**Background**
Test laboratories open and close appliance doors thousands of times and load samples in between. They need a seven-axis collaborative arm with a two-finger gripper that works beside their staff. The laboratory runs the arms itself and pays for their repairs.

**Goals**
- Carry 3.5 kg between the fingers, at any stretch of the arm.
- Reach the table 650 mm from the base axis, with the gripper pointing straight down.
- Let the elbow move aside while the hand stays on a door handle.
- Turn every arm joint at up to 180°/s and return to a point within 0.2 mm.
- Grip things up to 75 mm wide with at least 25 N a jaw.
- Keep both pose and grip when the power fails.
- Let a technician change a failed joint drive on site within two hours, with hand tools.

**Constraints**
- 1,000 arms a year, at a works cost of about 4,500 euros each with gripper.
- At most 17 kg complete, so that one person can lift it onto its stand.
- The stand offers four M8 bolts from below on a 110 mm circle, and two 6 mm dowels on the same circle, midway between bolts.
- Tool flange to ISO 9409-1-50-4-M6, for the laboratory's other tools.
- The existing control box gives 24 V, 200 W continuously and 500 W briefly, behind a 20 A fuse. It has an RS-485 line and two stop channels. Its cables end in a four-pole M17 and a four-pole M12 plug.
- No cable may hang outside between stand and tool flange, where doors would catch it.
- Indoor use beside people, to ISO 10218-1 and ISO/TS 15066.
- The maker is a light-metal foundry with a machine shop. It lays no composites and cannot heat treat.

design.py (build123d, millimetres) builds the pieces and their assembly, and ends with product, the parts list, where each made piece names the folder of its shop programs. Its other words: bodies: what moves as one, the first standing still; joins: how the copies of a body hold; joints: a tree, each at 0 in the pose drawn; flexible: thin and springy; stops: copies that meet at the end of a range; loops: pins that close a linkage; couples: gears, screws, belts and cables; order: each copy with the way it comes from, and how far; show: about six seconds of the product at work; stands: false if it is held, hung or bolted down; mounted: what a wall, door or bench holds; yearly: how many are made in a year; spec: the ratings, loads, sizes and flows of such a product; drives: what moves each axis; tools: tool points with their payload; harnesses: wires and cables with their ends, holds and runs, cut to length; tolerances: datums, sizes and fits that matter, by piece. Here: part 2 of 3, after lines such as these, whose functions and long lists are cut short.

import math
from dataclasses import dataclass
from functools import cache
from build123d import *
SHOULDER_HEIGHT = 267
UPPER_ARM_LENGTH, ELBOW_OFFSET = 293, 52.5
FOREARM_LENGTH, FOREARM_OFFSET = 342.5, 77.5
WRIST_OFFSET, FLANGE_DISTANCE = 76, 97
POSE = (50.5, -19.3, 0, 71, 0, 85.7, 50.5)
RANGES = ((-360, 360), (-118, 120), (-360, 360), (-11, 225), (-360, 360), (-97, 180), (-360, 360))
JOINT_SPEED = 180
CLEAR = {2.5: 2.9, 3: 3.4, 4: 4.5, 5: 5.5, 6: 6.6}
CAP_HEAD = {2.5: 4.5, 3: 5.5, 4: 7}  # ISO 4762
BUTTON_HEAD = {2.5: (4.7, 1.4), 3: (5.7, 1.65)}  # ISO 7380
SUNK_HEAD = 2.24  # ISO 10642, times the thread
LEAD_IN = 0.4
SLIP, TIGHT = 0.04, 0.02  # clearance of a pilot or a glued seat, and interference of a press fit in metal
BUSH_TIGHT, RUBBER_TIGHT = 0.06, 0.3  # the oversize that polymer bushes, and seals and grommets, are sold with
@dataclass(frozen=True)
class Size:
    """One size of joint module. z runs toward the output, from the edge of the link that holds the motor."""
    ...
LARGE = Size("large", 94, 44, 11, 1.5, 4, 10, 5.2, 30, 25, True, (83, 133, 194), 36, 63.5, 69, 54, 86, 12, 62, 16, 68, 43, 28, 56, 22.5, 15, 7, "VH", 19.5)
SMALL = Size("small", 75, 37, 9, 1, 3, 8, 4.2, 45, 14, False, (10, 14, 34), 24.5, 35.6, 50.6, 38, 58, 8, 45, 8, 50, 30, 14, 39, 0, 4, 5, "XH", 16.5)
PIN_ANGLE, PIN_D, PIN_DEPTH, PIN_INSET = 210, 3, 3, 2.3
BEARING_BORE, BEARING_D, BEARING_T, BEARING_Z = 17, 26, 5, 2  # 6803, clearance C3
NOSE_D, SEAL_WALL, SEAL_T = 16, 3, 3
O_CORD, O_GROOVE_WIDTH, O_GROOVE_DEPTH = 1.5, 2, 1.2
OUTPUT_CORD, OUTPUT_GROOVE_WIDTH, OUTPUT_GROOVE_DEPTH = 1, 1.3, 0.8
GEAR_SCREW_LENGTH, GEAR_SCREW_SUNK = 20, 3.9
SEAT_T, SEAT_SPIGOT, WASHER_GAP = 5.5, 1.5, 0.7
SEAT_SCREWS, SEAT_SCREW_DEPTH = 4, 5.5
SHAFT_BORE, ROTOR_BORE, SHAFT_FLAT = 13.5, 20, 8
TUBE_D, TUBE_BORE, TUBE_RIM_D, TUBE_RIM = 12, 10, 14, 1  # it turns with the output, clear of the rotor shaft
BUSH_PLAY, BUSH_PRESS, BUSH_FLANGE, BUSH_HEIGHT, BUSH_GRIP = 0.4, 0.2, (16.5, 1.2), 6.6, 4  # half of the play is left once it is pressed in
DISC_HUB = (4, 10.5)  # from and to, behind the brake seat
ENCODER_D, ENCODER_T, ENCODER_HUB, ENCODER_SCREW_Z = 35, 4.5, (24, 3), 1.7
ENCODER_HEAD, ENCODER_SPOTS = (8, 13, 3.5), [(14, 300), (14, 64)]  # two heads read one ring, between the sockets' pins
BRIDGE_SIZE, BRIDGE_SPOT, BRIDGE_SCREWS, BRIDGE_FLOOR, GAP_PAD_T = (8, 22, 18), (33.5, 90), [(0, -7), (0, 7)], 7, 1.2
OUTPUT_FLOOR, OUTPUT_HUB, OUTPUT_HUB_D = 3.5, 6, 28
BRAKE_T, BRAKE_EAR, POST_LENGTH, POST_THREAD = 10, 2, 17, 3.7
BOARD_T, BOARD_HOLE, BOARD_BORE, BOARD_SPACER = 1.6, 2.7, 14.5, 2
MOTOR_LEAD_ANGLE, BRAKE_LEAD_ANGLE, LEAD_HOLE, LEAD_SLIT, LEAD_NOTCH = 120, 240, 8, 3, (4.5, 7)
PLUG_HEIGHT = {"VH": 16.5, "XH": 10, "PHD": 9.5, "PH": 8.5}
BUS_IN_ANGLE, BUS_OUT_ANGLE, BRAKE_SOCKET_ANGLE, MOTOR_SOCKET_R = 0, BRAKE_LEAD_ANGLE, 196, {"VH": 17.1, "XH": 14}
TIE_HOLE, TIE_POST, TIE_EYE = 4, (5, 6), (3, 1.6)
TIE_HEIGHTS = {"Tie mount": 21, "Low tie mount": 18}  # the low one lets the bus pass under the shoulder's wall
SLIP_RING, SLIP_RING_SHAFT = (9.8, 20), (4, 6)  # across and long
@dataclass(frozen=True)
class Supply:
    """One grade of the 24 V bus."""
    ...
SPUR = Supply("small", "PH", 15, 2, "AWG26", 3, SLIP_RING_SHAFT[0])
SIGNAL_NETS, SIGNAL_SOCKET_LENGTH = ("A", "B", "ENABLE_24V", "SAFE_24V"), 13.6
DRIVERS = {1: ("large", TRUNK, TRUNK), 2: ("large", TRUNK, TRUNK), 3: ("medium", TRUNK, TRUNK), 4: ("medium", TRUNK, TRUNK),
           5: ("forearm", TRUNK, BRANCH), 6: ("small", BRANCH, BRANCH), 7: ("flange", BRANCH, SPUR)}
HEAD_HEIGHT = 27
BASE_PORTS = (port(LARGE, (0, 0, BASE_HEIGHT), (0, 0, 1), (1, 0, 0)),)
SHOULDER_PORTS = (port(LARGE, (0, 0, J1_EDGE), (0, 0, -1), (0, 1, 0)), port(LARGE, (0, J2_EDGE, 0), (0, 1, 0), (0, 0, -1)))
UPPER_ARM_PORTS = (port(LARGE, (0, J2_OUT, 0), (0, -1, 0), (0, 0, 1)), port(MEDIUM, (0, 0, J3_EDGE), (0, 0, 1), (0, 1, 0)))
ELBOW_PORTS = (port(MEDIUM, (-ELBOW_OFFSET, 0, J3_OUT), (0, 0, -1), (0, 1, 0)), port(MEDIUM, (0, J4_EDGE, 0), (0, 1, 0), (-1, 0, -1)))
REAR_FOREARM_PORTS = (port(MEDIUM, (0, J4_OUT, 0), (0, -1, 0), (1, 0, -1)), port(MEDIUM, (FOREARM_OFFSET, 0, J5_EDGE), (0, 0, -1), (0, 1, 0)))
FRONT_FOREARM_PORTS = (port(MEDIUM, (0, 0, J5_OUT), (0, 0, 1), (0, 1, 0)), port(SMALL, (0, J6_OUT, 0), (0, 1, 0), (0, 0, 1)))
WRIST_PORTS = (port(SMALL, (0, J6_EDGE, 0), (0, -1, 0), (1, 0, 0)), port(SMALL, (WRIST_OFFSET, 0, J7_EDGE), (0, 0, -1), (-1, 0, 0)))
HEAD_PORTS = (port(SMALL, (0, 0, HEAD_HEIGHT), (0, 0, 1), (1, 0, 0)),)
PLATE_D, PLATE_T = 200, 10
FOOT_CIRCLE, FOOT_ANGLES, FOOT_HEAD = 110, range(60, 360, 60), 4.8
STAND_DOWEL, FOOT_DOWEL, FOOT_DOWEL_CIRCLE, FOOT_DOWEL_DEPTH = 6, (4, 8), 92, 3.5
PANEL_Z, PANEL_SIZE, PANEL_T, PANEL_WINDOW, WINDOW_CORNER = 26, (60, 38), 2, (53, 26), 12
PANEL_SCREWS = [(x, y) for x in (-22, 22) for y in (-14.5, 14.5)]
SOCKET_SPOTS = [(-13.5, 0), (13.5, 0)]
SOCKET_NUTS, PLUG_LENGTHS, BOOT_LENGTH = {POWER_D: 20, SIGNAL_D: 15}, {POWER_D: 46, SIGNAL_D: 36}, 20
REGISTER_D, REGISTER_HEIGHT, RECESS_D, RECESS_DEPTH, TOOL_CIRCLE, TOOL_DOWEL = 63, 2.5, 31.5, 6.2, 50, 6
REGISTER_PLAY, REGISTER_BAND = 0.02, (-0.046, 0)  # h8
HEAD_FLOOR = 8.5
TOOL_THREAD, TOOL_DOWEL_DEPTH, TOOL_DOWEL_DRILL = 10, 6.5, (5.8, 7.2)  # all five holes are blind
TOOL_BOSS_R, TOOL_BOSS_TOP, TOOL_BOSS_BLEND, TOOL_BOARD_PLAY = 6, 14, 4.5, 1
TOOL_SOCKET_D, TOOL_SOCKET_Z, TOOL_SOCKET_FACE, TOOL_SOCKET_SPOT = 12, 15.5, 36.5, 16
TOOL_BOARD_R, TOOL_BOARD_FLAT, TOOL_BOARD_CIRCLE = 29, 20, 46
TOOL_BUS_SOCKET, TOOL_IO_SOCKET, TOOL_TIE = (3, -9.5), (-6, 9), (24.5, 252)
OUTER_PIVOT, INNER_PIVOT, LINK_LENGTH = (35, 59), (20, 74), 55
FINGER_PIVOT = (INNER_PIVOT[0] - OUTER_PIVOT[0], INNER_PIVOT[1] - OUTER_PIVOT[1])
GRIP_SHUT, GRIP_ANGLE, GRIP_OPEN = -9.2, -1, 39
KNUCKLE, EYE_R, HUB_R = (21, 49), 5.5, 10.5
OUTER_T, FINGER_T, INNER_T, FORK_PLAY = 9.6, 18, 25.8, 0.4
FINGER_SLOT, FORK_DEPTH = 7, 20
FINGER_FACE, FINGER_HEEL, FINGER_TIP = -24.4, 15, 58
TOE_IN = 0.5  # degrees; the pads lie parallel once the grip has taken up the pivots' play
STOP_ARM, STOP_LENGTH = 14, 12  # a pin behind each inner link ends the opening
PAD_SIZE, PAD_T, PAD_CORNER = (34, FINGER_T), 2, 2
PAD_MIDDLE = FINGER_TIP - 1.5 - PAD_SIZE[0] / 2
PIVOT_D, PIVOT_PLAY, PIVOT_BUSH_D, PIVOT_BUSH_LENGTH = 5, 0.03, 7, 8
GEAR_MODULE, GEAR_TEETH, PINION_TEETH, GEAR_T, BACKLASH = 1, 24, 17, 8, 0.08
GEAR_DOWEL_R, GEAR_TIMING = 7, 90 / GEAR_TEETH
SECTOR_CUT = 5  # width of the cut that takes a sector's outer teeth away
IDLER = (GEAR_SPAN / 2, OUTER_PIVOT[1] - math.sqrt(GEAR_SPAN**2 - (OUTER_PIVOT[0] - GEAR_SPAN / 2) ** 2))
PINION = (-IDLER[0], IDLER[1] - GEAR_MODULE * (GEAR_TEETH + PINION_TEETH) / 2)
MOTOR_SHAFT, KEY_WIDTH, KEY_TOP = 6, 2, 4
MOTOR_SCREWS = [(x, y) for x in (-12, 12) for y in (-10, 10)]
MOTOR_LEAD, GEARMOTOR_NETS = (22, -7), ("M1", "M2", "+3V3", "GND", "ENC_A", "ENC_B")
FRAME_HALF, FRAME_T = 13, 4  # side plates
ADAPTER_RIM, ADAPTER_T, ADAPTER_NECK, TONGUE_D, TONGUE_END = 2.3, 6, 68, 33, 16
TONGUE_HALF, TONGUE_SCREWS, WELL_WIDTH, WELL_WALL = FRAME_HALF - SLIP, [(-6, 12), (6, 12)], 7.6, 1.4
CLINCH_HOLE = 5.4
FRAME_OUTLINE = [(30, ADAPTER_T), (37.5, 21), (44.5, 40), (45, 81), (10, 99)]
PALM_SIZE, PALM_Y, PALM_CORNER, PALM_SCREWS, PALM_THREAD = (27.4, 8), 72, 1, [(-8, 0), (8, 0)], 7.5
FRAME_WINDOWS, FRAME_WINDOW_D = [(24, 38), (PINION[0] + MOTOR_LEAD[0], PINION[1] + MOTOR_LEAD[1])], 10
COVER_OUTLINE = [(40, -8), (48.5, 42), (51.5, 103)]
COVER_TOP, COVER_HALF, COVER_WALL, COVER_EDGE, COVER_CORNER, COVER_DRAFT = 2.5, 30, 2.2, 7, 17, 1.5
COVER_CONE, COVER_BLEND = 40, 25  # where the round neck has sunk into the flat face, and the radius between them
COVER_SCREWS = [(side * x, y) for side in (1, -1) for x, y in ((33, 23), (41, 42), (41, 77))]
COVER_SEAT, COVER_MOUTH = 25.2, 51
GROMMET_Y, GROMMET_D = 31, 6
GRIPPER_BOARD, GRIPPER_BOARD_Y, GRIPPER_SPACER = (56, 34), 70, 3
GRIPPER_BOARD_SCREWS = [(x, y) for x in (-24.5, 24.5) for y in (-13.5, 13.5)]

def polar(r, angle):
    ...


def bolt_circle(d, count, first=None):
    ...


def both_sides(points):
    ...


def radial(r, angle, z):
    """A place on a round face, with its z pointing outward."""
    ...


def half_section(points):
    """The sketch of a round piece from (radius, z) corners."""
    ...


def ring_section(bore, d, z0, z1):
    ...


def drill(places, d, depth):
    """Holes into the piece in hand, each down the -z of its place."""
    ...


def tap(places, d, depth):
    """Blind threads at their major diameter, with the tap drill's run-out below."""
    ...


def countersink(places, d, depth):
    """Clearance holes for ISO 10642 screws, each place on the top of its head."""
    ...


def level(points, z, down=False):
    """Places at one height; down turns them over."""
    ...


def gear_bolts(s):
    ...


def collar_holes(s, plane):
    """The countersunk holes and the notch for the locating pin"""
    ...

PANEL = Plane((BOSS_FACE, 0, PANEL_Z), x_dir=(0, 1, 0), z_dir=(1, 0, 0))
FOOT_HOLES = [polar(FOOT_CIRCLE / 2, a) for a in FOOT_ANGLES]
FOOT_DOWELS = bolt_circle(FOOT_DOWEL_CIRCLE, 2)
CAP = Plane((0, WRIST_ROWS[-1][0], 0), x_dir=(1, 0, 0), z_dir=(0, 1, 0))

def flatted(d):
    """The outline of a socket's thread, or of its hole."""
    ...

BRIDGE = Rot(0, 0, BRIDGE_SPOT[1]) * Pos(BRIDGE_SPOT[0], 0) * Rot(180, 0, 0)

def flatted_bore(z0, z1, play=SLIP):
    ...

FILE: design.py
def make_stator(s):
    """Twelve wound teeth between two potted end windings."""
    r0, r1 = s.stator_bore / 2, s.stator_d / 2
    with BuildPart() as stator:
        revolve(half_section([(r0 + 1, 0), (r1 - 0.6, 0), (r1 - 0.6, 3), (r1, 3), (r1, s.stator_length - 3), (r1 - 0.6, s.stator_length - 3),
                              (r1 - 0.6, s.stator_length), (r0 + 1, s.stator_length), (r0 + 1, s.stator_length - 3), (r0, s.stator_length - 3), (r0, 3), (r0 + 1, 3)]), Axis.Z)
        with PolarLocations(r0 + 2.5, 12, 15):
            Box(7, 1.2, 2 * s.stator_length, mode=Mode.SUBTRACT)
    return stator.part


def make_rotor(s):
    """Fourteen magnets on a steel yoke."""
    with BuildPart() as rotor:
        with BuildSketch():
            Circle(s.stator_bore / 2 - 0.4)
            Circle(ROTOR_BORE / 2, mode=Mode.SUBTRACT)
            with PolarLocations(s.stator_bore / 2 - 1, 14):
                Rectangle(2.6, 1, mode=Mode.SUBTRACT)
        extrude(amount=s.stator_length - 6)
    return rotor.part


def make_brake(s):
    """Coil, armature and end plate of a spring-applied brake, with three ears; z runs to the rear."""
    r = s.brake_d / 2
    with BuildPart() as brake:
        revolve(half_section([(11, 0), (r, 0), (r, BRAKE_T), (11, BRAKE_T), (11, 8.6), (r - 2, 8.6), (r - 2, 6.9), (11, 6.9)]), Axis.Z)
        with BuildSketch():
            with PolarLocations(s.post_circle / 2 - 4, 3, 60):
                SlotOverall(15, 7)
        extrude(amount=BRAKE_EAR)
        drill(level(bolt_circle(s.post_circle, 3), BRAKE_EAR), CLEAR[2.5], BRAKE_EAR)
        with Locations(Rot(0, 0, -BRAKE_LEAD_ANGLE) * Pos(r + 2, 0, 2.5)):
            Box(7, 5, 4)
    return brake.part


def make_brake_disc(s):
    """The hub and the lined disc that floats on it, as one"""
    r, (front, back) = s.brake_d / 2 - 2.5, DISC_HUB
    with BuildPart() as disc:
        revolve(half_section([(0, front), (10.5, front), (10.5, 7), (r, 7), (r, 8.5), (10.5, 8.5), (10.5, back), (0, back)]), Axis.Z)
        flatted_bore(0, BRAKE_T + 1)
    return disc.part


ENCODER_SCREW = radial(ENCODER_HUB[0] / 2, 0, ENCODER_SCREW_Z)


def make_motor_encoder_ring():
    """A joint's only encoder magnet. Its set screw bears on the shaft's flat, and its hub keeps the brake's hub on."""
    (hub, length), r = ENCODER_HUB, ENCODER_D / 2
    with BuildPart() as ring:
        revolve(half_section([(0, 0), (hub / 2, 0), (hub / 2, length), (r, length), (r, ENCODER_T), (0, ENCODER_T)]), Axis.Z)
        flatted_bore(0, ENCODER_T)
        drill([ENCODER_SCREW], 2.5, hub / 2)
    return ring.part


def make_encoder_head():
    """Soldered under the driver, 0.5 from the ring."""
    with BuildPart() as head:
        with BuildSketch():
            RectangleRounded(*ENCODER_HEAD[:2], 0.5)
        extrude(amount=ENCODER_HEAD[2])
    return head.part


def make_gap_pad():
    with BuildPart() as pad:
        Box(*BRIDGE_SIZE[:2], GAP_PAD_T, align=(Align.CENTER, Align.CENTER, Align.MIN))
    return pad.part


def make_tie_mount(height):
    """Snaps into a board. The harness lies over its top along x, and the tie goes through the eye."""
    r, (length, width) = TIE_HOLE / 2 - 0.05, TIE_POST
    with BuildPart() as mount:
        revolve(half_section([(0, 0), (r, 0), (r, -BOARD_T), (r + 0.5, -BOARD_T), (r - 0.5, -BOARD_T - 2.5), (0, -BOARD_T - 2.5)]), Axis.Z)
        Box(2 * TIE_HOLE, 1.4, 5, align=(Align.CENTER, Align.CENTER, Align.MAX), mode=Mode.SUBTRACT)
        Box(length, width, height, align=(Align.CENTER, Align.CENTER, Align.MIN))
        fillet(mount.edges().group_by(Axis.Z)[-1], 0.8)
        with Locations((0, 0, height - 3)):
            Box(TIE_EYE[0], width, TIE_EYE[1], mode=Mode.SUBTRACT)
    return mount.part


def make_bearing_ring(bore, d, balls):
    """A ring of a 6803 bearing; the row of balls is drawn as one bead on the outer ring"""
    with BuildPart() as ring:
        revolve(ring_section(bore, d, 0, BEARING_T), Axis.Z)
        with Locations((0, 0, BEARING_T / 2)):
            Torus((BEARING_BORE + BEARING_D) / 4, 1.35 if balls else 1.4, mode=Mode.ADD if balls else Mode.SUBTRACT)
    return ring.part


def make_ring(bore, d, length):
    """Bushes, sleeves and spacers."""
    with BuildPart() as ring:
        revolve(ring_section(bore, d, 0, length), Axis.Z)
    return ring.part


def make_lip_seal(shaft):
    lip, r = (shaft - RUBBER_TIGHT) / 2, (shaft + RUBBER_TIGHT) / 2 + SEAL_WALL
    with BuildPart() as seal:
        revolve(half_section([(lip + 0.6, 0), (r, 0), (r, SEAL_T), (r - 0.9, SEAL_T), (r - 0.9, 1), (lip + 1.3, 1), (lip + 0.9, 2.6), (lip, 2.6), (lip, 2)]), Axis.Z)
    return seal.part


def make_liner(d, length, barb=0):
    """A flanged grommet that lines a hole for wires."""
    r, bore = (d + RUBBER_TIGHT) / 2, d / 2 - 0.4
    end = [(r + barb, length), (r - 0.2, length + 0.5), (bore, length + 0.5)] if barb else [(bore, length)]
    with BuildPart() as liner:
        revolve(half_section([(bore, -0.5), (r + 0.65, -0.5), (r + 0.65, 0), (r, 0), (r, length), *end]), Axis.Z)
    return liner.part


def make_harness_bush(bundle):
    """Slit, to go round the wires. Two ribs hold it in the tube bush, which squeezes it shut."""
    r, grip = TUBE_BORE / 2, (bundle - RUBBER_TIGHT) / 2
    ribs = [corner for z in (-BUSH_GRIP, -2.4) for corner in ((r - 0.1, z), (r + RUBBER_TIGHT, z + 1.2), (r - 0.1, z + 1.2))]
    with BuildPart() as bush:
        revolve(half_section([(grip + 1, -BUSH_GRIP), *ribs, (r, 0), (r + 1.5, 0), (r + 1.5, 1), (grip + 1, 1), (grip, 0), (grip, -2)]), Axis.Z)
    return bush.part


def make_slip_ring():
    """The capsule with the brushes. It is bonded into J7's cable tube, and turns with the tool."""
    across, length = SLIP_RING
    with BuildPart() as capsule:
        Cylinder(across / 2, length, align=(Align.CENTER, Align.CENTER, Align.MIN))
        chamfer(capsule.edges().filter_by(GeomType.CIRCLE), 0.3)
        drill(level([(0, 0)], 0, down=True), SLIP_RING_SHAFT[0] + SLIP, length - 2)
    return capsule.part


def make_slip_ring_shaft():
    """It carries the rings. The harness bush keeps it from turning, and yields to its run-out."""
    across, length = SLIP_RING_SHAFT
    with BuildPart() as shaft:
        revolve(half_section([*shank(across, length), (across / 2, SLIP_RING[1] - 2.1), (0, SLIP_RING[1] - 2.1)]), Axis.Z)
    return shaft.part


def make_wave_washer():
    """Drawn flat, and a little into the bearing that it presses on"""
    return make_ring(21.5, BEARING_D - 0.4, WASHER_GAP + 0.1)


def make_o_ring(bore, cord):
    with BuildPart() as ring:
        Torus((bore + cord) / 2, cord / 2)
    return ring.part


def make_standoff():
    with BuildPart() as post:
        with BuildSketch():
            RegularPolygon(2.25, 6, major_radius=False)
        extrude(amount=POST_LENGTH)
        Cylinder(1.25, 5, align=(Align.CENTER, Align.CENTER, Align.MAX))
        drill([Pos(0, 0, POST_LENGTH)], 2.5, 6)
    return post.part


# ================================================================ tool head
def head_outside():
    s, register = SMALL, (REGISTER_D - REGISTER_PLAY) / 2
    return [(register - LEAD_IN, 0), (register, LEAD_IN), (register, REGISTER_HEIGHT), (s.r - LEAD_IN, REGISTER_HEIGHT), (s.r, REGISTER_HEIGHT + LEAD_IN),
            (s.r, HEAD_HEIGHT - 0.3), (s.r - 0.3, HEAD_HEIGHT), (s.collar_r, HEAD_HEIGHT), (s.collar_r, HEAD_HEIGHT + s.collar)]


def head_recess():
    return [(RECESS_D / 2 + LEAD_IN, 0), (RECESS_D / 2, LEAD_IN), (RECESS_D / 2, RECESS_DEPTH), (0, RECESS_DEPTH)]


def head_room():
    r, top = SMALL.bore_r, HEAD_HEIGHT + SMALL.collar
    return [(0, TOOL_BOSS_TOP), (r, TOOL_BOSS_TOP), (r, top - LEAD_IN), (r + LEAD_IN, top)]


TOOL_BOLTS = bolt_circle(TOOL_CIRCLE, 4)
TOOL_DOWEL_SPOT = (TOOL_CIRCLE / 2, 0)
TOOL_BOARD_SCREWS = [polar(TOOL_BOARD_CIRCLE / 2, a) for a in (90, 180, 270)]
TOOL_SOCKET = radial(TOOL_SOCKET_FACE, 0, TOOL_SOCKET_Z)


def clover(r, boss_r, corner):
    """A disc less the four bosses over the tool's threads."""
    with BuildSketch(mode=Mode.PRIVATE) as outline:
        Circle(r)
        with PolarLocations(SMALL.r, len(TOOL_BOLTS), 45):
            SlotCenterToCenter(SMALL.d - TOOL_CIRCLE, 2 * boss_r, mode=Mode.SUBTRACT)
        fillet([v for v in outline.vertices() if math.isclose(math.hypot(v.X, v.Y), r) and abs(v.Y) > 1], corner)
    return outline.sketch


def head_pocket():
    return clover(SMALL.bore_r - 0.2, TOOL_BOSS_R, TOOL_BOSS_BLEND)


def make_tool_head():
    with BuildPart() as head:
        revolve(half_section(head_outside() + (head_recess() + head_room())[::-1]), Axis.Z)
        extrude(Pos(0, 0, HEAD_FLOOR) * head_pocket(), amount=TOOL_BOSS_TOP - HEAD_FLOOR, mode=Mode.SUBTRACT)
        collar_holes(*HEAD_PORTS[0])
        tap(level(TOOL_BOLTS, 0, down=True), 6, TOOL_THREAD)
        for hole in ((TOOL_DOWEL, TOOL_DOWEL_DEPTH), TOOL_DOWEL_DRILL):
            drill(level([TOOL_DOWEL_SPOT], 0, down=True), *hole)
        tap(level(TOOL_BOARD_SCREWS, HEAD_FLOOR), 2.5, SEAT_SCREW_DEPTH)
        drill([TOOL_SOCKET * Pos(0, 0, 2)], TOOL_SOCKET_SPOT, 2)
        drill([TOOL_SOCKET], TOOL_SOCKET_D, 6)
    return head.part


def make_tool_board():
    with BuildPart() as board:
        with BuildSketch():
            add(clover(TOOL_BOARD_R, TOOL_BOSS_R + TOOL_BOARD_PLAY, 1))
            with Locations((TOOL_BOARD_FLAT + 10, 0)):
                Rectangle(20, 60, mode=Mode.SUBTRACT)
            with Locations(*TOOL_BOARD_SCREWS):
                Circle(BOARD_HOLE / 2, mode=Mode.SUBTRACT)
            with Locations(polar(*TOOL_TIE)):  # for the harness's tie
                Circle(TIE_HOLE / 2, mode=Mode.SUBTRACT)
        extrude(amount=BOARD_T)
    return board.part


# ================================================================ gripper
def adapter_outside():
    r, neck, tongue = SMALL.r, ADAPTER_NECK / 2, TONGUE_D / 2
    return [(r - 0.3, -ADAPTER_RIM), (r, 0.3 - ADAPTER_RIM), (r, ADAPTER_RIM), (neck, ADAPTER_RIM), (neck, ADAPTER_T - LEAD_IN), (neck - LEAD_IN, ADAPTER_T),
            (tongue, ADAPTER_T), (tongue, TONGUE_END - LEAD_IN), (tongue - LEAD_IN, TONGUE_END)]


def adapter_recess():
    r = REGISTER_D / 2 + 0.05
    return [(r + LEAD_IN, -ADAPTER_RIM), (r, LEAD_IN - ADAPTER_RIM), (r, 0), (0, 0)]


def make_adapter():
    """Mates with the flange ISO 9409-1-50-4-M6; z runs toward the fingers."""
    with BuildPart() as adapter:
        revolve(half_section([*adapter_outside(), (0, TONGUE_END), *adapter_recess()[::-1]]), Axis.Z)
        with Locations((0, TONGUE_HALF + 5, ADAPTER_T), (0, -TONGUE_HALF - 5, ADAPTER_T)):
            Box(40, 10, 20, align=(Align.CENTER, Align.CENTER, Align.MIN), mode=Mode.SUBTRACT)
        countersink(level(TOOL_BOLTS, ADAPTER_T - 0.2), 6, ADAPTER_T)
        drill(level([TOOL_DOWEL_SPOT], ADAPTER_T), TOOL_DOWEL - TIGHT, ADAPTER_T)
        drill([Pos(x, -FRAME_HALF, z) * Rot(90, 0, 0) for x, z in TONGUE_SCREWS], CLEAR[4], 2 * FRAME_HALF)
    return adapter.part


FRAME_PINS = both_sides([OUTER_PIVOT, INNER_PIVOT, IDLER])
STOP_PINS = both_sides([tuple(Vector(INNER_PIVOT) + Vector(EYE_R + PIVOT_D / 2, STOP_ARM).rotate(Axis.Z, -GRIP_OPEN))[:2]])
FRAME_THREADS = COVER_SCREWS + [(x, y + GRIPPER_BOARD_Y) for x, y in GRIPPER_BOARD_SCREWS]
FRAME_PALM_HOLES = [(x, y + PALM_Y) for x, y in PALM_SCREWS]
FRAME_MOTOR_HOLES = [(PINION[0] + x, PINION[1] + y) for x, y in MOTOR_SCREWS]


def side_plate_blank():
    with BuildSketch(mode=Mode.PRIVATE) as blank:
        Polygon(*both_sides(FRAME_OUTLINE), align=None)
        fillet(blank.vertices(), 3)
        with Locations(*FRAME_WINDOWS):
            Circle(FRAME_WINDOW_D / 2, mode=Mode.SUBTRACT)
    return blank.sketch


def make_rear_plate():
    """Carries the pivot and stop pins, the gearmotor and the board."""
    with BuildPart() as plate:
        extrude(side_plate_blank(), amount=FRAME_T)
        drill(level(FRAME_PINS + STOP_PINS, FRAME_T), PIVOT_D - TIGHT, FRAME_T)
        drill(level(TONGUE_SCREWS, FRAME_T), CLEAR[4], FRAME_T)
        drill(level(FRAME_THREADS, FRAME_T), 2.5, FRAME_T)
        drill(level(FRAME_MOTOR_HOLES, FRAME_T), CLEAR[3], FRAME_T)
        countersink(level(FRAME_PALM_HOLES, 0, down=True), 3, FRAME_T)
    return plate.part


def make_front_plate():
    """Slips over the pivot pins."""
    with BuildPart() as plate:
        extrude(side_plate_blank(), amount=FRAME_T)
        drill(level(FRAME_PINS, FRAME_T), PIVOT_D + PIVOT_PLAY, FRAME_T)
        drill(level(TONGUE_SCREWS, FRAME_T), CLINCH_HOLE, FRAME_T)
        drill(level(COVER_SCREWS, FRAME_T), 2.5, FRAME_T)
        countersink(level(FRAME_PALM_HOLES, FRAME_T), 3, FRAME_T)
    return plate.part


def palm_outline():
    with BuildSketch(mode=Mode.PRIVATE) as outline:
        RectangleRounded(*PALM_SIZE, PALM_CORNER)
    return outline.sketch


def make_palm():
    """Spaces the side plates and fills the gap between the inner links' hubs, so that neither a finger nor chips reach the gears."""
    with BuildPart() as palm:
        extrude(palm_outline(), amount=FRAME_HALF, both=True)
        tap(level(PALM_SCREWS, FRAME_HALF) + level(PALM_SCREWS, -FRAME_HALF, down=True), 3, PALM_THREAD)
    return palm.part


def bar(a, b, r):
    """A round-ended bar from a to b, into the sketch in hand."""
    with Locations(((a[0] + b[0]) / 2, (a[1] + b[1]) / 2)):
        SlotCenterToCenter(math.dist(a, b), 2 * r, rotation=math.degrees(math.atan2(b[1] - a[1], b[0] - a[0])))


LINK_EYES = [(0, 0), (0, LINK_LENGTH)]
LINK_DOWELS = [(0, GEAR_DOWEL_R), (0, -GEAR_DOWEL_R)]
GEAR_DOWELS = bolt_circle(2 * GEAR_DOWEL_R, 2, 90 - GEAR_TIMING)


def outer_link_outline():
    with BuildSketch(mode=Mode.PRIVATE) as outline:
        Circle(HUB_R)
        bar(LINK_EYES[0], KNUCKLE, EYE_R)
        bar(KNUCKLE, LINK_EYES[1], EYE_R)
        hollows = [(-2, 10), (9, 6), (KNUCKLE[0] - 8, KNUCKLE[1] - 4)]
        fillet([outline.vertices().sort_by_distance((*spot, 0))[0] for spot in hollows], 5.5)
    return outline.sketch


def make_outer_link():
    with BuildPart() as link:
        extrude(outer_link_outline(), amount=OUTER_T / 2, both=True)
        drill(level(LINK_EYES, OUTER_T / 2), PIVOT_BUSH_D, OUTER_T)
        drill(level(LINK_DOWELS, OUTER_T / 2), PIN_D - TIGHT, OUTER_T)
    return link.part


def inner_link_outline():
    with BuildSketch(mode=Mode.PRIVATE) as outline:
        bar(*LINK_EYES, EYE_R)
    return outline.sketch


def make_inner_link():
    with BuildPart() as link:
        extrude(inner_link_outline(), amount=INNER_T / 2, both=True)
        with Locations(LINK_EYES[1]):
            Box(20, 2 * FORK_DEPTH, FINGER_T + FORK_PLAY, mode=Mode.SUBTRACT)
        drill(level(LINK_EYES[:1], INNER_T / 2), PIVOT_BUSH_D, INNER_T)
        drill(level(LINK_EYES[1:], INNER_T / 2), PIVOT_D - TIGHT, INNER_T)
    return link.part


def finger_outline():
    with BuildSketch(mode=Mode.PRIVATE) as outline:
        heel = (FINGER_FACE + (FINGER_TIP - FINGER_HEEL) * math.tan(math.radians(TOE_IN)), FINGER_HEEL)
        corners = [((0, -8.5), 5.9), ((8.5, 0), 5.9), ((-8, 18), 12), ((-14, FINGER_TIP), 5), ((FINGER_FACE, FINGER_TIP), 1), (heel, 6)]
        Polygon(*(spot for spot, _ in corners), align=None)
        for spot, r in corners:
            fillet(outline.vertices().sort_by_distance((*spot, 0))[0], r)
    return outline.sketch


def make_finger():
    with BuildPart() as finger:
        extrude(finger_outline(), amount=FINGER_T / 2, both=True)
        Box(40, 2 * FINGER_SLOT, OUTER_T + FORK_PLAY, rotation=(0, 0, 45), mode=Mode.SUBTRACT)
        drill(level([(0, 0)], FINGER_T / 2), PIVOT_D - TIGHT, FINGER_T)
        drill(level([FINGER_PIVOT], FINGER_T / 2), PIVOT_BUSH_D, FINGER_T)
    return finger.part


def make_pad():
    with BuildPart() as pad:
        with BuildSketch():
            RectangleRounded(*PAD_SIZE, PAD_CORNER)
        extrude(amount=PAD_T)
    return pad.part


def gear_outline(teeth):
    """Involute teeth of 20 degrees, the first on x."""
    pitch_r, pressure = GEAR_MODULE * teeth / 2, math.radians(20)
    base, root, tip = pitch_r * math.cos(pressure), pitch_r - 1.25 * GEAR_MODULE, pitch_r + GEAR_MODULE

    def half_tooth(r):
        roll = math.acos(min(base / r, 1))
        return math.degrees((math.pi * GEAR_MODULE / 2 - BACKLASH) / (2 * pitch_r) + math.tan(pressure) - pressure - math.tan(roll) + roll)

    with BuildSketch(mode=Mode.PRIVATE) as outline:
        with BuildLine():
            for middle in (k * 360 / teeth for k in range(teeth)):
                for side in (-1, 1):
                    flank = [polar(r, middle + side * half_tooth(r)) for r in (root, base, pitch_r, tip)]
                    Line(*flank[:2])
                    ThreePointArc(*flank[1:])
                CenterArc((0, 0), tip, middle - half_tooth(tip), 2 * half_tooth(tip))
                CenterArc((0, 0), root, middle + half_tooth(root), 360 / teeth - 2 * half_tooth(root))
        make_face()
    return outline.sketch


def make_gear():
    with BuildPart() as gear:
        extrude(gear_outline(GEAR_TEETH), amount=GEAR_T, dir=(0, 0, 1))
        drill([Pos(0, 0, GEAR_T)], PIVOT_BUSH_D, GEAR_T)
    return gear.part


def make_sector():
    """Smooth on the side that faces the covers' mouth, where teeth would nip a finger."""
    with BuildPart() as sector:
        add(make_gear())
        with BuildSketch():
            SlotArc(Edge.make_circle(HUB_R + SECTOR_CUT / 2, start_angle=-90, end_angle=90), SECTOR_CUT)
        extrude(amount=GEAR_T, dir=(0, 0, 1), mode=Mode.SUBTRACT)
        drill(level(GEAR_DOWELS, GEAR_T), PIN_D - TIGHT, GEAR_T)
    return sector.part


def make_pinion():
    with BuildPart() as pinion:
        extrude(gear_outline(PINION_TEETH), amount=GEAR_T, dir=(0, 0, 1))
        drill([Pos(0, 0, GEAR_T)], MOTOR_SHAFT, GEAR_T)
        Box(KEY_TOP, KEY_WIDTH, GEAR_T, align=(Align.MIN, Align.CENTER, Align.MIN), mode=Mode.SUBTRACT)  # DIN 6885 keyway
    return pinion.part


def cover_body(wall):
    """A gripper cover's outer body, or with a wall the room in it."""
    with BuildPart(mode=Mode.PRIVATE) as body:
        with BuildSketch() as outline:
            Polygon(*both_sides(COVER_OUTLINE), align=None)
            fillet(outline.vertices().group_by(Axis.Y)[1], 100)
            fillet(outline.vertices().group_by(Axis.Y)[-1], COVER_CORNER)
            if wall:
                offset(amount=-wall)
        extrude(amount=COVER_HALF - wall, taper=COVER_DRAFT)
        fillet([e for e in body.edges().group_by(Axis.Z)[-1] if e.center().Y > 0], COVER_EDGE - wall)
        with BuildSketch():
            slope = (SMALL.r - COVER_HALF) / (COVER_CONE - COVER_TOP)
            Polygon((0, 0), (0, 50), *((wall - SMALL.r + slope * (y - COVER_TOP), y) for y in (50, 0)), align=None)
        revolve(axis=Axis.Y, revolution_arc=180)
        split(bisect_by=Plane((0, COVER_TOP + wall, 0), z_dir=(0, *polar(1, -COVER_DRAFT))))
        fillet(body.edges().filter_by(GeomType.HYPERBOLA).sort_by(SortBy.LENGTH)[-1], COVER_BLEND + wall)
    return body.part


def grommet_place(side):
    """In the middle of the covers' side wall, z outward."""
    (x0, y0), (x1, y1) = COVER_OUTLINE[:2]
    lean = math.atan2(x1 - x0, y1 - y0)
    return Pos(side * (x0 + (GROMMET_Y - y0) * math.tan(lean)), GROMMET_Y) * Rot(0, 0, -side * math.degrees(lean)) * Rot(0, side * 90, 0) * Pos(0, 0, -COVER_WALL / 2)


def cover_well(wall):
    """The rear cover's well round the two tongue screws, or with a wall its boss."""
    with BuildPart(mode=Mode.PRIVATE) as well:
        for z, r in ((FRAME_HALF + FRAME_T, WELL_WIDTH / 2 + wall), (SMALL.r, WELL_WIDTH / 2 + wall + 0.4)):
            with BuildSketch(Plane.XY.offset(z)):
                with Locations((0, TONGUE_SCREWS[0][1])):
                    SlotCenterToCenter(math.dist(*TONGUE_SCREWS), 2 * r)
        loft()
    return well.part


def make_cover(side):
    """side: where the lead's notch lies, 1 in the front cover and -1 in the rear one."""
    foot = FRAME_HALF + FRAME_T
    with BuildPart() as room:
        add(cover_body(COVER_WALL))
        if side < 0:
            add(cover_well(WELL_WALL), mode=Mode.SUBTRACT)
        with Locations(*level(COVER_SCREWS, foot)):
            Cone(3.1, 3.6, COVER_HALF - foot, align=(Align.CENTER, Align.CENTER, Align.MIN), mode=Mode.SUBTRACT)
    with BuildPart() as cover:
        add(cover_body(0))
        add(room.part, mode=Mode.SUBTRACT)
        if side < 0:
            add(cover_well(0), mode=Mode.SUBTRACT)
        with Locations(*level(COVER_SCREWS, foot)):
            Cone(CLEAR[2.5] / 2 + 0.1, CLEAR[2.5] / 2 - 0.05, COVER_SEAT - foot, align=(Align.CENTER, Align.CENTER, Align.MIN), mode=Mode.SUBTRACT)
        with Locations(*level(COVER_SCREWS, COVER_SEAT)):
            Cone(2.4, 2.55, 6, align=(Align.CENTER, Align.CENTER, Align.MIN), mode=Mode.SUBTRACT)
        with BuildSketch(Plane.YZ) as mouth:  # the links swing out between the two covers
            Polygon((COVER_MOUTH - 1, -1), (120, -1), (120, FRAME_HALF + 0.6), (COVER_MOUTH, FRAME_HALF + 0.6), align=None)
            fillet(mouth.vertices().group_by(Axis.Y)[-1], 2)
        extrude(amount=60, both=True, mode=Mode.SUBTRACT)
        drill([Rot(90, 0, 0)], ADAPTER_NECK + 0.4, ADAPTER_T + 0.3)
        drill([grommet_place(side) * Pos(0, 0, 2)], GROMMET_D, 4)
    return cover.part


def make_gripper_board():
    with BuildPart() as board:
        with BuildSketch():
            RectangleRounded(*GRIPPER_BOARD, 3)
            with Locations(*GRIPPER_BOARD_SCREWS):
                Circle(BOARD_HOLE / 2, mode=Mode.SUBTRACT)
        extrude(amount=BOARD_T)
    return board.part


def make_gearmotor():
    """Worm gearbox with its motor and encoder lying beside it"""
    with BuildPart() as unit:
        with BuildSketch():
            RectangleRounded(32, 30, 3)
        extrude(amount=17.3)
        with Locations((32, MOTOR_LEAD[1], 8.6)):
            Cylinder(7.9, 34, rotation=(0, 90, 0))
        with Locations((*MOTOR_LEAD, 2)):
            Box(8, 6, 3)
        drill([Pos(0, 0, 17.3)], MOTOR_SHAFT + 0.05, 14)
        drill(level(MOTOR_SCREWS, 0, down=True), 3, 6)
    return unit.part


def make_gearmotor_shaft():
    r = (MOTOR_SHAFT - SLIP) / 2
    with BuildPart() as shaft:
        revolve(half_section([(0, -14.4), (r, -14.4), (r, 7.2), (r - 0.3, 7.5), (0, 7.5)]), Axis.Z)
        Box(KEY_TOP - 0.2, KEY_WIDTH - SLIP, 7, align=(Align.MIN, Align.CENTER, Align.MIN))
    return shaft.part


def make_grommet():
    """The two covers squeeze it onto the lead."""
    r, half = (GROMMET_D + RUBBER_TIGHT) / 2, COVER_WALL / 2 + 0.15
    with BuildPart() as grommet:
        revolve(half_section([(1.65, -2.5), (4.5, -2.5), (4.5, -half), (r, -half), (r, half), (4.5, half), (4, 2.8), (1.65, 2.8)]), Axis.Z)
    return grommet.part


# ================================================================ connectors and fasteners
def make_base_socket(d):
    r = d / 2
    with BuildPart() as socket:
        revolve(half_section([(0, 0), (r + 2, 0), (r + 2, 2), (r, 2), (r, 11), (0, 11)]), Axis.Z)
        extrude(flatted(d), amount=-11)
    return socket.part


def make_socket_nut(d):
    with BuildPart() as nut:
        with BuildSketch():
            RegularPolygon(SOCKET_NUTS[d] / 2, 6, major_radius=False)
            Circle(d / 2, mode=Mode.SUBTRACT)
        extrude(amount=3)
    return nut.part


def make_base_plug(d):
    end = PLUG_LENGTHS[d]
    shell = [(0, 8), (0, 0), (1.5, 0), (2, 0.5), (2, 13.5), (0.5, 14.5), (0.5, 22), (1.3, 22.5), (1.3, end - 10), (0, end - 9), (0, end - 7), (1, end - 6.5),
             (1, end - 1), (0, end)]
    with BuildPart() as plug:
        revolve(half_section([(0, 8), *((d / 2 + over, z) for over, z in shell), (0, end)]), Axis.Z)
        with Locations((0, 0, 7)):
            with PolarLocations(d / 2 + 2.2, 18):
                Box(1.2, 1.2, 9, mode=Mode.SUBTRACT)
    return plug.part


def make_plug_boot(d):
    with BuildPart() as boot:
        Cone(d / 2 - 1, d / 4 + 0.5, BOOT_LENGTH, align=(Align.CENTER, Align.CENTER, Align.MIN))
    return boot.part


def make_tool_socket():
    r = TOOL_SOCKET_D / 2
    with BuildPart() as socket:
        revolve(half_section([(0, -6), (r, -6), (r, 0), (7.3, 0), (7.3, 2.5), (r, 2.5), (r, 12), (0, 12)]), Axis.Z)
    return socket.part


def make_tool_plug_nut():
    with BuildPart() as nut:
        revolve(half_section([(0, 7), (TOOL_SOCKET_D / 2, 7), (TOOL_SOCKET_D / 2, 0), (6.8, 0), (7.2, 0.4), (7.2, 10.6), (6.8, 11), (0, 11)]), Axis.Z)
    return nut.part


def make_tool_plug():
    """The moulded body of an angled M12 plug; its lead leaves along -y."""
    with BuildPart() as plug:
        Cylinder(7, 18, align=(Align.CENTER, Align.CENTER, Align.MIN))
        fillet(plug.edges().sort_by(Axis.Z)[-1], 3)
        with Locations(Pos(0, 0, 10) * Rot(90, 0, 0)):
            Cone(5.8, 3.2, 28, align=(Align.CENTER, Align.CENTER, Align.MIN))
    return plug.part


def key_socket(z, across, depth):
    with BuildSketch(Plane.XY.offset(z), mode=Mode.PRIVATE) as key:
        RegularPolygon(across / 2, 6, major_radius=False)
    extrude(key.sketch, amount=-depth, mode=Mode.SUBTRACT)


def shank(d, length):
    return [(0, -length), (d / 2 - 0.3, -length), (d / 2, 0.3 - length)]

def make_cap_screw(d, length):
    r = CAP_HEAD[d] / 2
    with BuildPart() as screw:
        revolve(half_section([*shank(d, length), (d / 2, 0), (r, 0), (r, d - 0.25), (r - 0.25, d), (0, d)]), Axis.Z)
        key_socket(d, {2.5: 2, 3: 2.5, 4: 3}[d], 0.55 * d)
    return screw.part


def make_sunk_screw(d, length):
    r = SUNK_HEAD * d / 2
    with BuildPart() as screw:
        revolve(half_section([*shank(d, length), (d / 2, d / 2 - r), (r, 0), (0, 0)]), Axis.Z)
        key_socket(0, {3: 2, 4: 2.5, 5: 3, 6: 4}[d], 0.44 * d)
    return screw.part


def make_button_screw(d, length):
    across, height = BUTTON_HEAD[d]
    with BuildPart() as screw:
        with BuildSketch(Plane.XZ):
            with BuildLine():
                Polyline((0.42 * d, height), (0, height), *shank(d, length), (d / 2, 0), (across / 2, 0), (across / 2, 0.2))
                RadiusArc((0.42 * d, height), (across / 2, 0.2), across / 2)
            make_face()
        revolve(axis=Axis.Z)
        key_socket(height, d - 1, 0.6 * height)
    return screw.part


def make_set_screw(d, length):
    with BuildPart() as screw:
        revolve(half_section([*shank(d, length), (d / 2, 0), (0, 0)]), Axis.Z)
        key_socket(0, 1.3, 1.5)
    return screw.part


def make_clinch_nut():
    with BuildPart() as nut:
        revolve(half_section([(2, -0.9), (CLINCH_HOLE / 2, -0.9), (CLINCH_HOLE / 2, 0), (3.95, 0), (3.95, 2), (2, 2)]), Axis.Z)
    return nut.part


def make_dowel(d, length):
    with BuildPart() as pin:
        Cylinder(d / 2, length, align=(Align.CENTER, Align.CENTER, Align.MIN))
        chamfer(pin.edges().filter_by(GeomType.CIRCLE), 0.3)
    return pin.part


# ================================================================ where every copy stands
Q1, Q2, Q3, Q4, Q5, Q6, Q7 = POSE
BASE = Pos(0, 0, PLATE_T)
SHOULDER = BASE * Pos(0, 0, SHOULDER_HEIGHT) * Rot(0, 0, 180 + Q1)
UPPER_ARM = SHOULDER * Rot(0, Q2, 0)
ELBOW = UPPER_ARM * Rot(0, 0, Q3) * Pos(ELBOW_OFFSET, 0, UPPER_ARM_LENGTH)
REAR_FOREARM = ELBOW * Rot(0, -Q4, 0)
FRONT_FOREARM = REAR_FOREARM * Pos(FOREARM_OFFSET, 0, -FOREARM_LENGTH) * Rot(0, 0, -Q5)
WRIST = FRONT_FOREARM * Rot(0, Q6, 0)
HEAD = WRIST * Pos(WRIST_OFFSET, 0, -FLANGE_DISTANCE) * Rot(0, 0, -Q7)
GRIPPER = HEAD * Rot(-90, 0, 0)
OVER = Rot(180, 0, 0)
LINKS = (("Base", BASE, BASE_PORTS), ("Shoulder", SHOULDER, SHOULDER_PORTS), ("Upper arm", UPPER_ARM, UPPER_ARM_PORTS), ("Elbow", ELBOW, ELBOW_PORTS),
         ("Rear forearm", REAR_FOREARM, REAR_FOREARM_PORTS), ("Front forearm", FRONT_FOREARM, FRONT_FOREARM_PORTS), ("Wrist", WRIST, WRIST_PORTS),
         ("Tool head", HEAD, HEAD_PORTS))
SENSES = (1, 1, 1, -1, 1, 1, 1)  # each joint's positive turn, about the way from one link to the next
REVERSED_JOINT, WHITE_JOINT = 6, 3  # J6 has its motor in the link that it moves
TIED_JOINTS = {2: "Low tie mount", 3: "Tie mount", 4: "Tie mount", 5: "Tie mount"}  # the harness from the joint before is tied to their drivers
BAND_CLOCKS = (3, 2, 1, 3, 0, 2, 1)  # by how many of its holes each gear is turned, which places the band's screws
BAND_SWINGS = {(7, 0): 45}  # the half under the wrist's barrel goes on from the side, and is slid round
BASE_CONNECTORS = (("Base socket", "Socket nut", "Base plug", "Plug boot"), ("Signal socket", "Signal nut", "Signal plug", "Signal boot"))
PLUG_Z = PANEL_T + 3

PLACES, BODIES = {}, {name.lower(): [] for name, _, _ in LINKS}
JOINS, JOINTS, COUPLES, LOOPS, DRIVES, ORDER = [], [], [], [], [], []
MODULES = {}


def point(frame, *xyz):
    return [round(v, 4) for v in (frame * Pos(*xyz)).position]


def way(frame, x=0, y=0, z=0):
    return [round(v, 7) for v in ((frame * Pos(x, y, z)).position - frame.position).normalized()]


def place(piece, body, frame, spots=(Pos(),)):
    """Enters copies of a piece, and gives their names."""
    known = PLACES.setdefault(piece, [])
    names = [f"{piece}-{len(known) + k + 1}" for k in range(len(spots))]
    known += [frame * spot for spot in spots]
    BODIES.setdefault(body, []).extend(names)
    return names


def put(names, frame, side=1, travel=30):
    """A step of assembly along the z of a frame."""
    return {"put": names, "from": way(frame, z=side), "travel": travel}


def one_by_one(piece, body, frame, spots, travel=14):
    return [put([name], frame * spot, 1, travel) for name, spot in zip(place(piece, body, frame, spots), spots)]


def aside(name, steps, frame, side, travel):
    return [{"group": name, "steps": steps}, put(["@" + name], frame, side, travel)]


def join(how, first, *others):
    JOINS.extend([first[0], name, how] for names in others for name in names)


def hinge(name, on, moves, frame, side=1, **more):
    JOINTS.append({"name": name, "type": "hinge", "on": on, "moves": moves, "at": point(frame, 0, 0, 0), "axis": way(frame, z=side), **more})


@dataclass
class Module:
    """What the wiring must know of a joint module: its frame, and some of its copies; last is the last screw of its board."""
    size: Size
    at: Location
    inlet: Supply
    outlet: Supply
    stator: str
    brake: str
    board: str
    last: str
    bush: str
    mount: str = None
    mount_height: float = None

    def over(self, r, angle, height, aside=0):
        """A point above the side of the board that has the plugs."""
        return point(self.at * Rot(0, 0, angle), r, -aside, self.size.board_z - BOARD_T - height)

    def socket(self, number, **more):
        return {"board": self.board, "ref": f"J{number}", **more}

    def plugs(self, angle):
        """How far aside the supply's and the signals' plug stand at the inlet's or the outlet's angle, and their heights."""
        supply = self.inlet if angle == BUS_IN_ANGLE else self.outlet
        return zip(socket_spots(supply), (PLUG_HEIGHT[supply.plug], PLUG_HEIGHT["XH"]))

    def landings(self, angle):
        return [self.over(self.size.socket_r, angle, height + 4, aside) for aside, height in self.plugs(angle)]

    def arches(self, angle):
        """The tops of the ways from those two plugs to the harness bush."""
        return [self.over(self.size.socket_r / 2, angle, height + self.size.socket_r / 2 - 1, aside / 2) for aside, height in self.plugs(angle)]

    def tube_way(self):
        return [point(self.at, 0, 0, z) for z in (self.size.brake_z, self.size.tube_front - 4)]

    def grip(self, side=1):
        return {"by": self.bush, "at": self.over(0, 0, BUSH_HEIGHT - BOARD_T - 1), "along": way(self.at, z=side)}

    def tie(self):
        return {"tie": self.mount, "at": self.over(self.size.tie_r, BUS_IN_ANGLE, self.mount_height + self.inlet.bundle / 2), "along": way(self.at, x=-1)}


def socket_spots(supply):
    """The supply's and the signals' socket stand in one row: how far each lies from its middle."""
    return -SIGNAL_SOCKET_LENGTH / 2, supply.socket_length / 2


def joint_module(n, s, at, output_at, fixed, output):
    """Places the pieces of one joint module, and gives the steps that build it."""
    rotor_body, (driver, inlet, outlet) = f"J{n} rotor", DRIVERS[n]

    def one(piece, body, z, turn=Rot(), frame=at):
        return place(piece.format(s.name), body, frame * Pos(0, 0, z) * turn)

    housing = one("Motor housing {}", fixed, 0)
    seal = one("Lip seal", fixed, s.front_z - SEAL_T)
    rear_z = s.back_z + SEAT_SPIGOT - BEARING_T
    front_outer, rear_outer = (one("Bearing outer ring", fixed, z) for z in (BEARING_Z, rear_z))
    front_inner, rear_inner = (one("Bearing inner ring", rotor_body, z) for z in (BEARING_Z, rear_z))
    stator = one("Stator {}", fixed, s.stator_z)
    shaft = one("Rotor shaft {}", rotor_body, 0)
    rotor = one("Rotor {}", rotor_body, s.stator_z + 3)
    washer = one("Wave washer", fixed, rear_z - WASHER_GAP)
    seat = one("Brake seat {}", fixed, s.back_z)
    liner = one("Lead grommet", fixed, s.brake_z, Pos(*polar(s.lead_r, MOTOR_LEAD_ANGLE)))
    brake = one("Brake {}", fixed, s.brake_z, OVER)
    disc = one("Brake disc {}", rotor_body, s.brake_z, OVER)
    motor_ring = one("Motor encoder ring", rotor_body, s.encoder_z, OVER)
    set_screw = one_by_one("Encoder screw", rotor_body, at * Pos(0, 0, s.encoder_z) * OVER, [ENCODER_SCREW])
    o_ring = one("O-ring {}", fixed, s.gear_z - O_GROOVE_DEPTH / 2)
    held, driven = ("Rigid ring {}", "Flexspline {}") if s.cup else ("Flexspline {}", "Rigid ring {}")
    held, driven = one(held, fixed, s.gear_z), one(driven, output, s.gear_z, frame=output_at)
    bell = one("Output ring {}", output, s.gear_z, frame=output_at) if s.cup else []
    bearing = one("Roller bearing {}", fixed, s.gear_z, Rot(0, 0, BAND_CLOCKS[n - 1] * 360 / s.gear_screws))
    cam = one("Wave generator {}", rotor_body, *((s.shaft_front, OVER) if s.cup else (s.cam_z,)))
    flange = one("Output flange {}", output, s.output_z, frame=output_at)
    output_seal = one("Output lip seal", output, s.ring_z + SEAL_T, OVER)
    output_o_ring = one("Output O-ring {}", output, s.ring_z - OUTPUT_GROOVE_DEPTH / 2)
    tube = one("Cable tube {}", output, s.tube_back)
    mouth = one("Tube grommet", output, s.tube_front, OVER)
    board = one(f"Driver board {driver}", fixed, s.board_z, OVER)
    heads = [name for r, angle in ENCODER_SPOTS for name in one("Encoder head", fixed, s.board_z, Rot(0, 0, angle) * Pos(r, 0))]
    tube_bush = one("Tube bush", fixed, s.board_z + BUSH_FLANGE[1], OVER)
    bush = one(f"Harness bush {(inlet if n == REVERSED_JOINT else outlet).name}", fixed, s.board_z - BUSH_HEIGHT, OVER)
    mount = one(TIED_JOINTS[n], fixed, s.board_z - BOARD_T, Pos(*polar(s.tie_r, BUS_IN_ANGLE)) * OVER) if n in TIED_JOINTS else []
    posts = bolt_circle(s.post_circle, 3)
    board_screws = place("Board screw", fixed, at, level(posts, s.board_z - BOARD_T, down=True))
    pins = [*one_by_one("Locating pin", fixed, at, [radial(s.bore_r - PIN_DEPTH, PIN_ANGLE, s.collar - PIN_INSET)]),
            *one_by_one("Locating pin", output, output_at, [radial(s.bore_r - PIN_DEPTH, -PIN_ANGLE, s.width - s.collar + PIN_INSET)])]

    join("press", housing, seal, pins[0]["put"])
    join("press", shaft, front_inner, rear_inner, cam)
    join("press", flange, output_seal, tube, pins[1]["put"])
    join("press", tube, mouth)
    join("press", tube_bush, board, bush)
    join("press", seat, liner)
    join("glue", housing, stator, front_outer)
    join("glue", shaft, rotor)
    join("solder", board, heads)
    JOINS.extend([name, *board, "snap"] for name in mount)
    hinge(f"J{n} motor", fixed, rotor_body, at)
    COUPLES.append({"follows": f"J{n} motor", "drive": f"J{n}", "ratio": SENSES[n - 1] * s.ratio, "between": cam + driven, "unit": True})
    DRIVES.append({"joint": f"J{n}", "by": stator + rotor, "rated": s.torque, "peak": s.peak_torque, "speed": JOINT_SPEED, "brake": True})

    cooling = []
    if s is LARGE:
        foot = at * Pos(0, 0, s.brake_z) * BRIDGE
        bridge, pad = place("Heat bridge", fixed, foot), place("Gap pad", fixed, foot * Pos(0, 0, BRIDGE_SIZE[2]))
        cooling = [put(bridge, foot), put(place("Seat screw", fixed, foot, level(BRIDGE_SCREWS, BRIDGE_FLOOR)), foot), put(pad, foot)]
        join("glue", bridge, pad)  # by its own tack
    slip_ring = []
    if outlet is SPUR:
        capsule = one("Slip ring", output, s.tube_back)
        slip_ring = [put(capsule + one("Slip ring shaft", fixed, s.tube_back), at, -1)]
        join("glue", tube, capsule)
    MODULES[n] = Module(s, at, inlet, outlet, *stator, *brake, *board, board_screws[-1], *bush, *mount, mount_height=TIE_HEIGHTS.get(TIED_JOINTS.get(n)))
    return [put(housing, at), pins[0], put(seal, at), put(stator, at, -1, 40),
            *aside(f"J{n} rotor set", [put(shaft, at), put(rotor, at, -1, 55), put(front_outer + front_inner, at, 1, 50), put(rear_outer + rear_inner, at, -1)], at, -1, 85),
            put(washer, at, -1), *aside(f"J{n} brake seat", [put(seat, at), put(liner, at)], at, -1, 30),
            put(place("Seat screw", fixed, at, level(bolt_circle(s.seat_circle, SEAT_SCREWS), s.brake_z, down=True)), at, -1),
            put(brake + disc, at, -1), put(place("Standoff", fixed, at, level(posts, s.brake_z - BRAKE_EAR, down=True)), at, -1),
            put(motor_ring, at, -1), *set_screw, *cooling, put(o_ring, at), put(held + bearing + driven + bell + cam, at, 1, 45), put(output_o_ring, at),
            put(place("Rim screw" if s.cup else "Gear screw", fixed, at, level(gear_bolts(s), s.output_z - GEAR_SCREW_SUNK)), at),
            *aside(f"J{n} output set", [put(flange, at), pins[1], put(output_seal, at, -1), put(tube, at, 1, 112), put(mouth, at)], at, 1, 100),
            put(place("Output screw", output, output_at, level(bolt_circle(s.output_circle, s.output_screws), s.ring_z + OUTPUT_FLOOR)), at),
            *slip_ring, *aside(f"J{n} driver", [put(board, at), put(heads, at), put(tube_bush, at), *(put([name], at, -1) for name in mount)], at, -1, 30),
            put(board_screws, at, -1), put(bush, at, -1)]


def arm_joint(n):
    """Joint n: its module, the link beyond it, the two rows of radial screws and the band over them."""
    (near, near_frame, near_ports), (far, far_frame, far_ports) = LINKS[n - 1:n + 1]
    s, backward = near_ports[-1][0], n == REVERSED_JOINT
    ends = [(near.lower(), near_frame * near_ports[-1][1].location), (far.lower(), far_frame * far_ports[0][1].location)]
    (fixed, at), (output, output_port) = ends[::-1] if backward else ends
    onward = ends[0][1]
    hinge(f"J{n}", near.lower(), far.lower(), onward, SENSES[n - 1], range=[limit - POSE[n - 1] for limit in RANGES[n - 1]])
    screws = [one_by_one(f"Link screw M{s.screw}", body, frame, [radial(s.collar_r, a, s.screw_z) for a in s.screw_angles]) for body, frame in ends]
    module = joint_module(n, s, at, output_port * OVER * Pos(0, 0, -s.width), fixed, output)
    ORDER.extend([*aside(f"J{n} module", module, onward, 1, 90), *screws[0], put(place(far, far.lower(), far_frame), onward, 1, 90), *screws[1]])
    for half in (0, 180):
        turned = at * Rot(0, 0, s.band_angle + BAND_CLOCKS[n - 1] * 360 / s.gear_screws + half)
        outward = radial(s.r, 0, s.band_screw_z)
        band = place("Band white" if n == WHITE_JOINT else f"Band {s.name}", fixed, turned)
        swing = BAND_SWINGS.get((n, half), 0)
        step = put(band, turned * Rot(0, 0, swing) * outward, 1, 55)
        if swing:
            step["turn"] = {"at": point(at, 0, 0, 0), "axis": way(at, z=1), "angle": swing}
        ORDER.extend([step, *one_by_one("Band screw", fixed, turned, [outward])])


def base_and_sockets():
    panel = BASE * PANEL.location
    plate, dowels = place("Mounting plate", "base", Pos()), place("Foot dowel", "base", BASE, level(FOOT_DOWELS, FOOT_DOWEL_DEPTH - 0.5 - FOOT_DOWEL[1]))
    join("press", plate, dowels)
    sockets, plugs = [], []
    for spot, (socket, nut, plug, boot), length in zip(level(SOCKET_SPOTS, 0), BASE_CONNECTORS, PLUG_LENGTHS.values()):
        at = panel * spot
        sockets += [put(place(socket, "base", at * Pos(0, 0, PANEL_T)), at), put(place(nut, "base", at * OVER), at, -1)]
        plugs.append(put(place(plug, "base", at * Pos(0, 0, PLUG_Z)) + place(boot, "base", at * Pos(0, 0, PLUG_Z + length)), at))
    ORDER.extend([put(plate, BASE), put(dowels, BASE), put(place("Base", "base", BASE), BASE),
                  put(place("Foot screw", "base", BASE, level(FOOT_HOLES, FOOT_HEAD)), BASE, 1, 140),
                  *aside("socket panel", [put(place("Socket panel", "base", panel), panel), *sockets], panel, 1, 40),
                  put(place("Panel screw", "base", panel, level(PANEL_SCREWS, PANEL_T)), panel), *plugs])


def tool_electrics():
    """Board and socket go into the tool head before this goes on J7."""
    body, top = "tool head", HEAD_FLOOR + BOARD_SPACER
    steps = [put(["Tool head-1"], HEAD), put(place("Board spacer", body, HEAD, level(TOOL_BOARD_SCREWS, HEAD_FLOOR)), HEAD),
             put(place("Tool board", body, HEAD * Pos(0, 0, top)), HEAD), put(place("Spacer screw", body, HEAD, level(TOOL_BOARD_SCREWS, top + BOARD_T)), HEAD, 1, 40),
             *one_by_one("Tool socket", body, HEAD, [TOOL_SOCKET])]
    k = [step.get("put") for step in ORDER].index(["Tool head-1"])
    ORDER[k:k + 1] = aside("tool head", steps, HEAD, -1, 45)
    ORDER.extend(one_by_one("Wrist cap", "wrist", WRIST, [CAP.location]))
    join("snap", ["Wrist cap-1"], ["Wrist-1"])


def meshed(driver, angle, follower, teeth=GEAR_TEETH):
    """The angle of a gear's first tooth, from that of the gear it meshes with."""
    line = math.degrees(math.atan2(follower[1] - driver[1], follower[0] - driver[0]))
    return line + 180 + 180 / teeth - (angle - line) * GEAR_TEETH / teeth


def bushed(names, body, frame, spots):
    """Steps that press plain bushes into a piece, each about its place."""
    bushes = place("Pivot bush", body, frame, [spot * Pos(0, 0, -PIVOT_BUSH_LENGTH / 2) for spot in spots])
    join("press", names, bushes)
    return [put([bush], frame, -1 if spot.position.Z < 0 else 1) for bush, spot in zip(bushes, spots)]


def finger_linkage(side, label):
    """One finger on its parallelogram, with the toothed sector on its outer link."""
    half = GRIPPER * Rot(0, 90 - 90 * side, 0)
    outer_at, inner_at = (half * Pos(*pivot) * Rot(0, 0, -GRIP_ANGLE) for pivot in (OUTER_PIVOT, INNER_PIVOT))
    finger_at = outer_at * Pos(0, LINK_LENGTH) * Rot(0, 0, GRIP_ANGLE)
    gear_at = GRIPPER * Pos(side * OUTER_PIVOT[0], OUTER_PIVOT[1], OUTER_T / 2) * Rot(0, 0, 90 - 90 * side + GEAR_TIMING - side * GRIP_ANGLE)
    outer_body, inner_body, finger_body = (f"{label} {name}" for name in ("outer link", "inner link", "finger"))
    outer, gear = place("Outer link", outer_body, outer_at), place("Sector", outer_body, gear_at)
    dowels = place("Gear dowel", outer_body, gear_at, level(GEAR_DOWELS, -GEAR_T - 0.5))
    inner, finger = place("Inner link", inner_body, inner_at), place("Finger", finger_body, finger_at)
    pad_at = finger_at * Pos(FINGER_FACE, FINGER_TIP) * Rot(0, 0, TOE_IN) * Plane((0, PAD_MIDDLE - FINGER_TIP, 0), x_dir=(0, 1, 0), z_dir=(-1, 0, 0)).location
    pad = place("Pad", finger_body, pad_at)
    finger_pin = place("Finger pin", finger_body, finger_at * Pos(0, 0, -FINGER_T / 2))
    fork_pin = place("Fork pin", inner_body, finger_at * Pos(*FINGER_PIVOT, -FRAME_HALF))
    join("press", outer, dowels)
    join("press", gear, dowels)
    join("press", finger, finger_pin)
    join("press", inner, fork_pin)
    join("glue", finger, pad)
    travel = {"range": [GRIP_SHUT - GRIP_ANGLE, GRIP_OPEN - GRIP_ANGLE]} if side > 0 else {}
    hinge("grip" if side > 0 else "second grip", "tool head", outer_body, outer_at, -1, **travel)
    hinge(inner_body, "tool head", inner_body, inner_at, -1)
    hinge(finger_body, outer_body, finger_body, finger_at)
    LOOPS.append({"between": [finger_body, inner_body], "at": point(finger_at, *FINGER_PIVOT), "axis": way(half, z=1)})
    steps = [put(outer, half), *bushed(outer, outer_body, outer_at, level(LINK_EYES, 0)), put(gear, gear_at), put(dowels, gear_at),
             *bushed(gear, outer_body, gear_at, [Pos(0, 0, GEAR_T / 2)]),
             *aside(finger_body, [put(finger, half), *bushed(finger, finger_body, finger_at, [Pos(*FINGER_PIVOT, z) for z in (-5, 5)]), put(pad, pad_at)],
                    finger_at * radial(0, 135, 0), 1, 30), put(finger_pin, half),
             *aside(inner_body, [put(inner, half), *bushed(inner, inner_body, inner_at, [Pos(0, 0, z) for z in (-8.5, 8.5)])], pad_at, 1, 30), put(fork_pin, half)]
    return aside(f"{label} linkage", steps, GRIPPER, 1, 45)


GRIPPER_BOARD_AT = GRIPPER * Pos(0, GRIPPER_BOARD_Y, -FRAME_HALF - FRAME_T - GRIPPER_SPACER) * Rot(0, 180, 0)
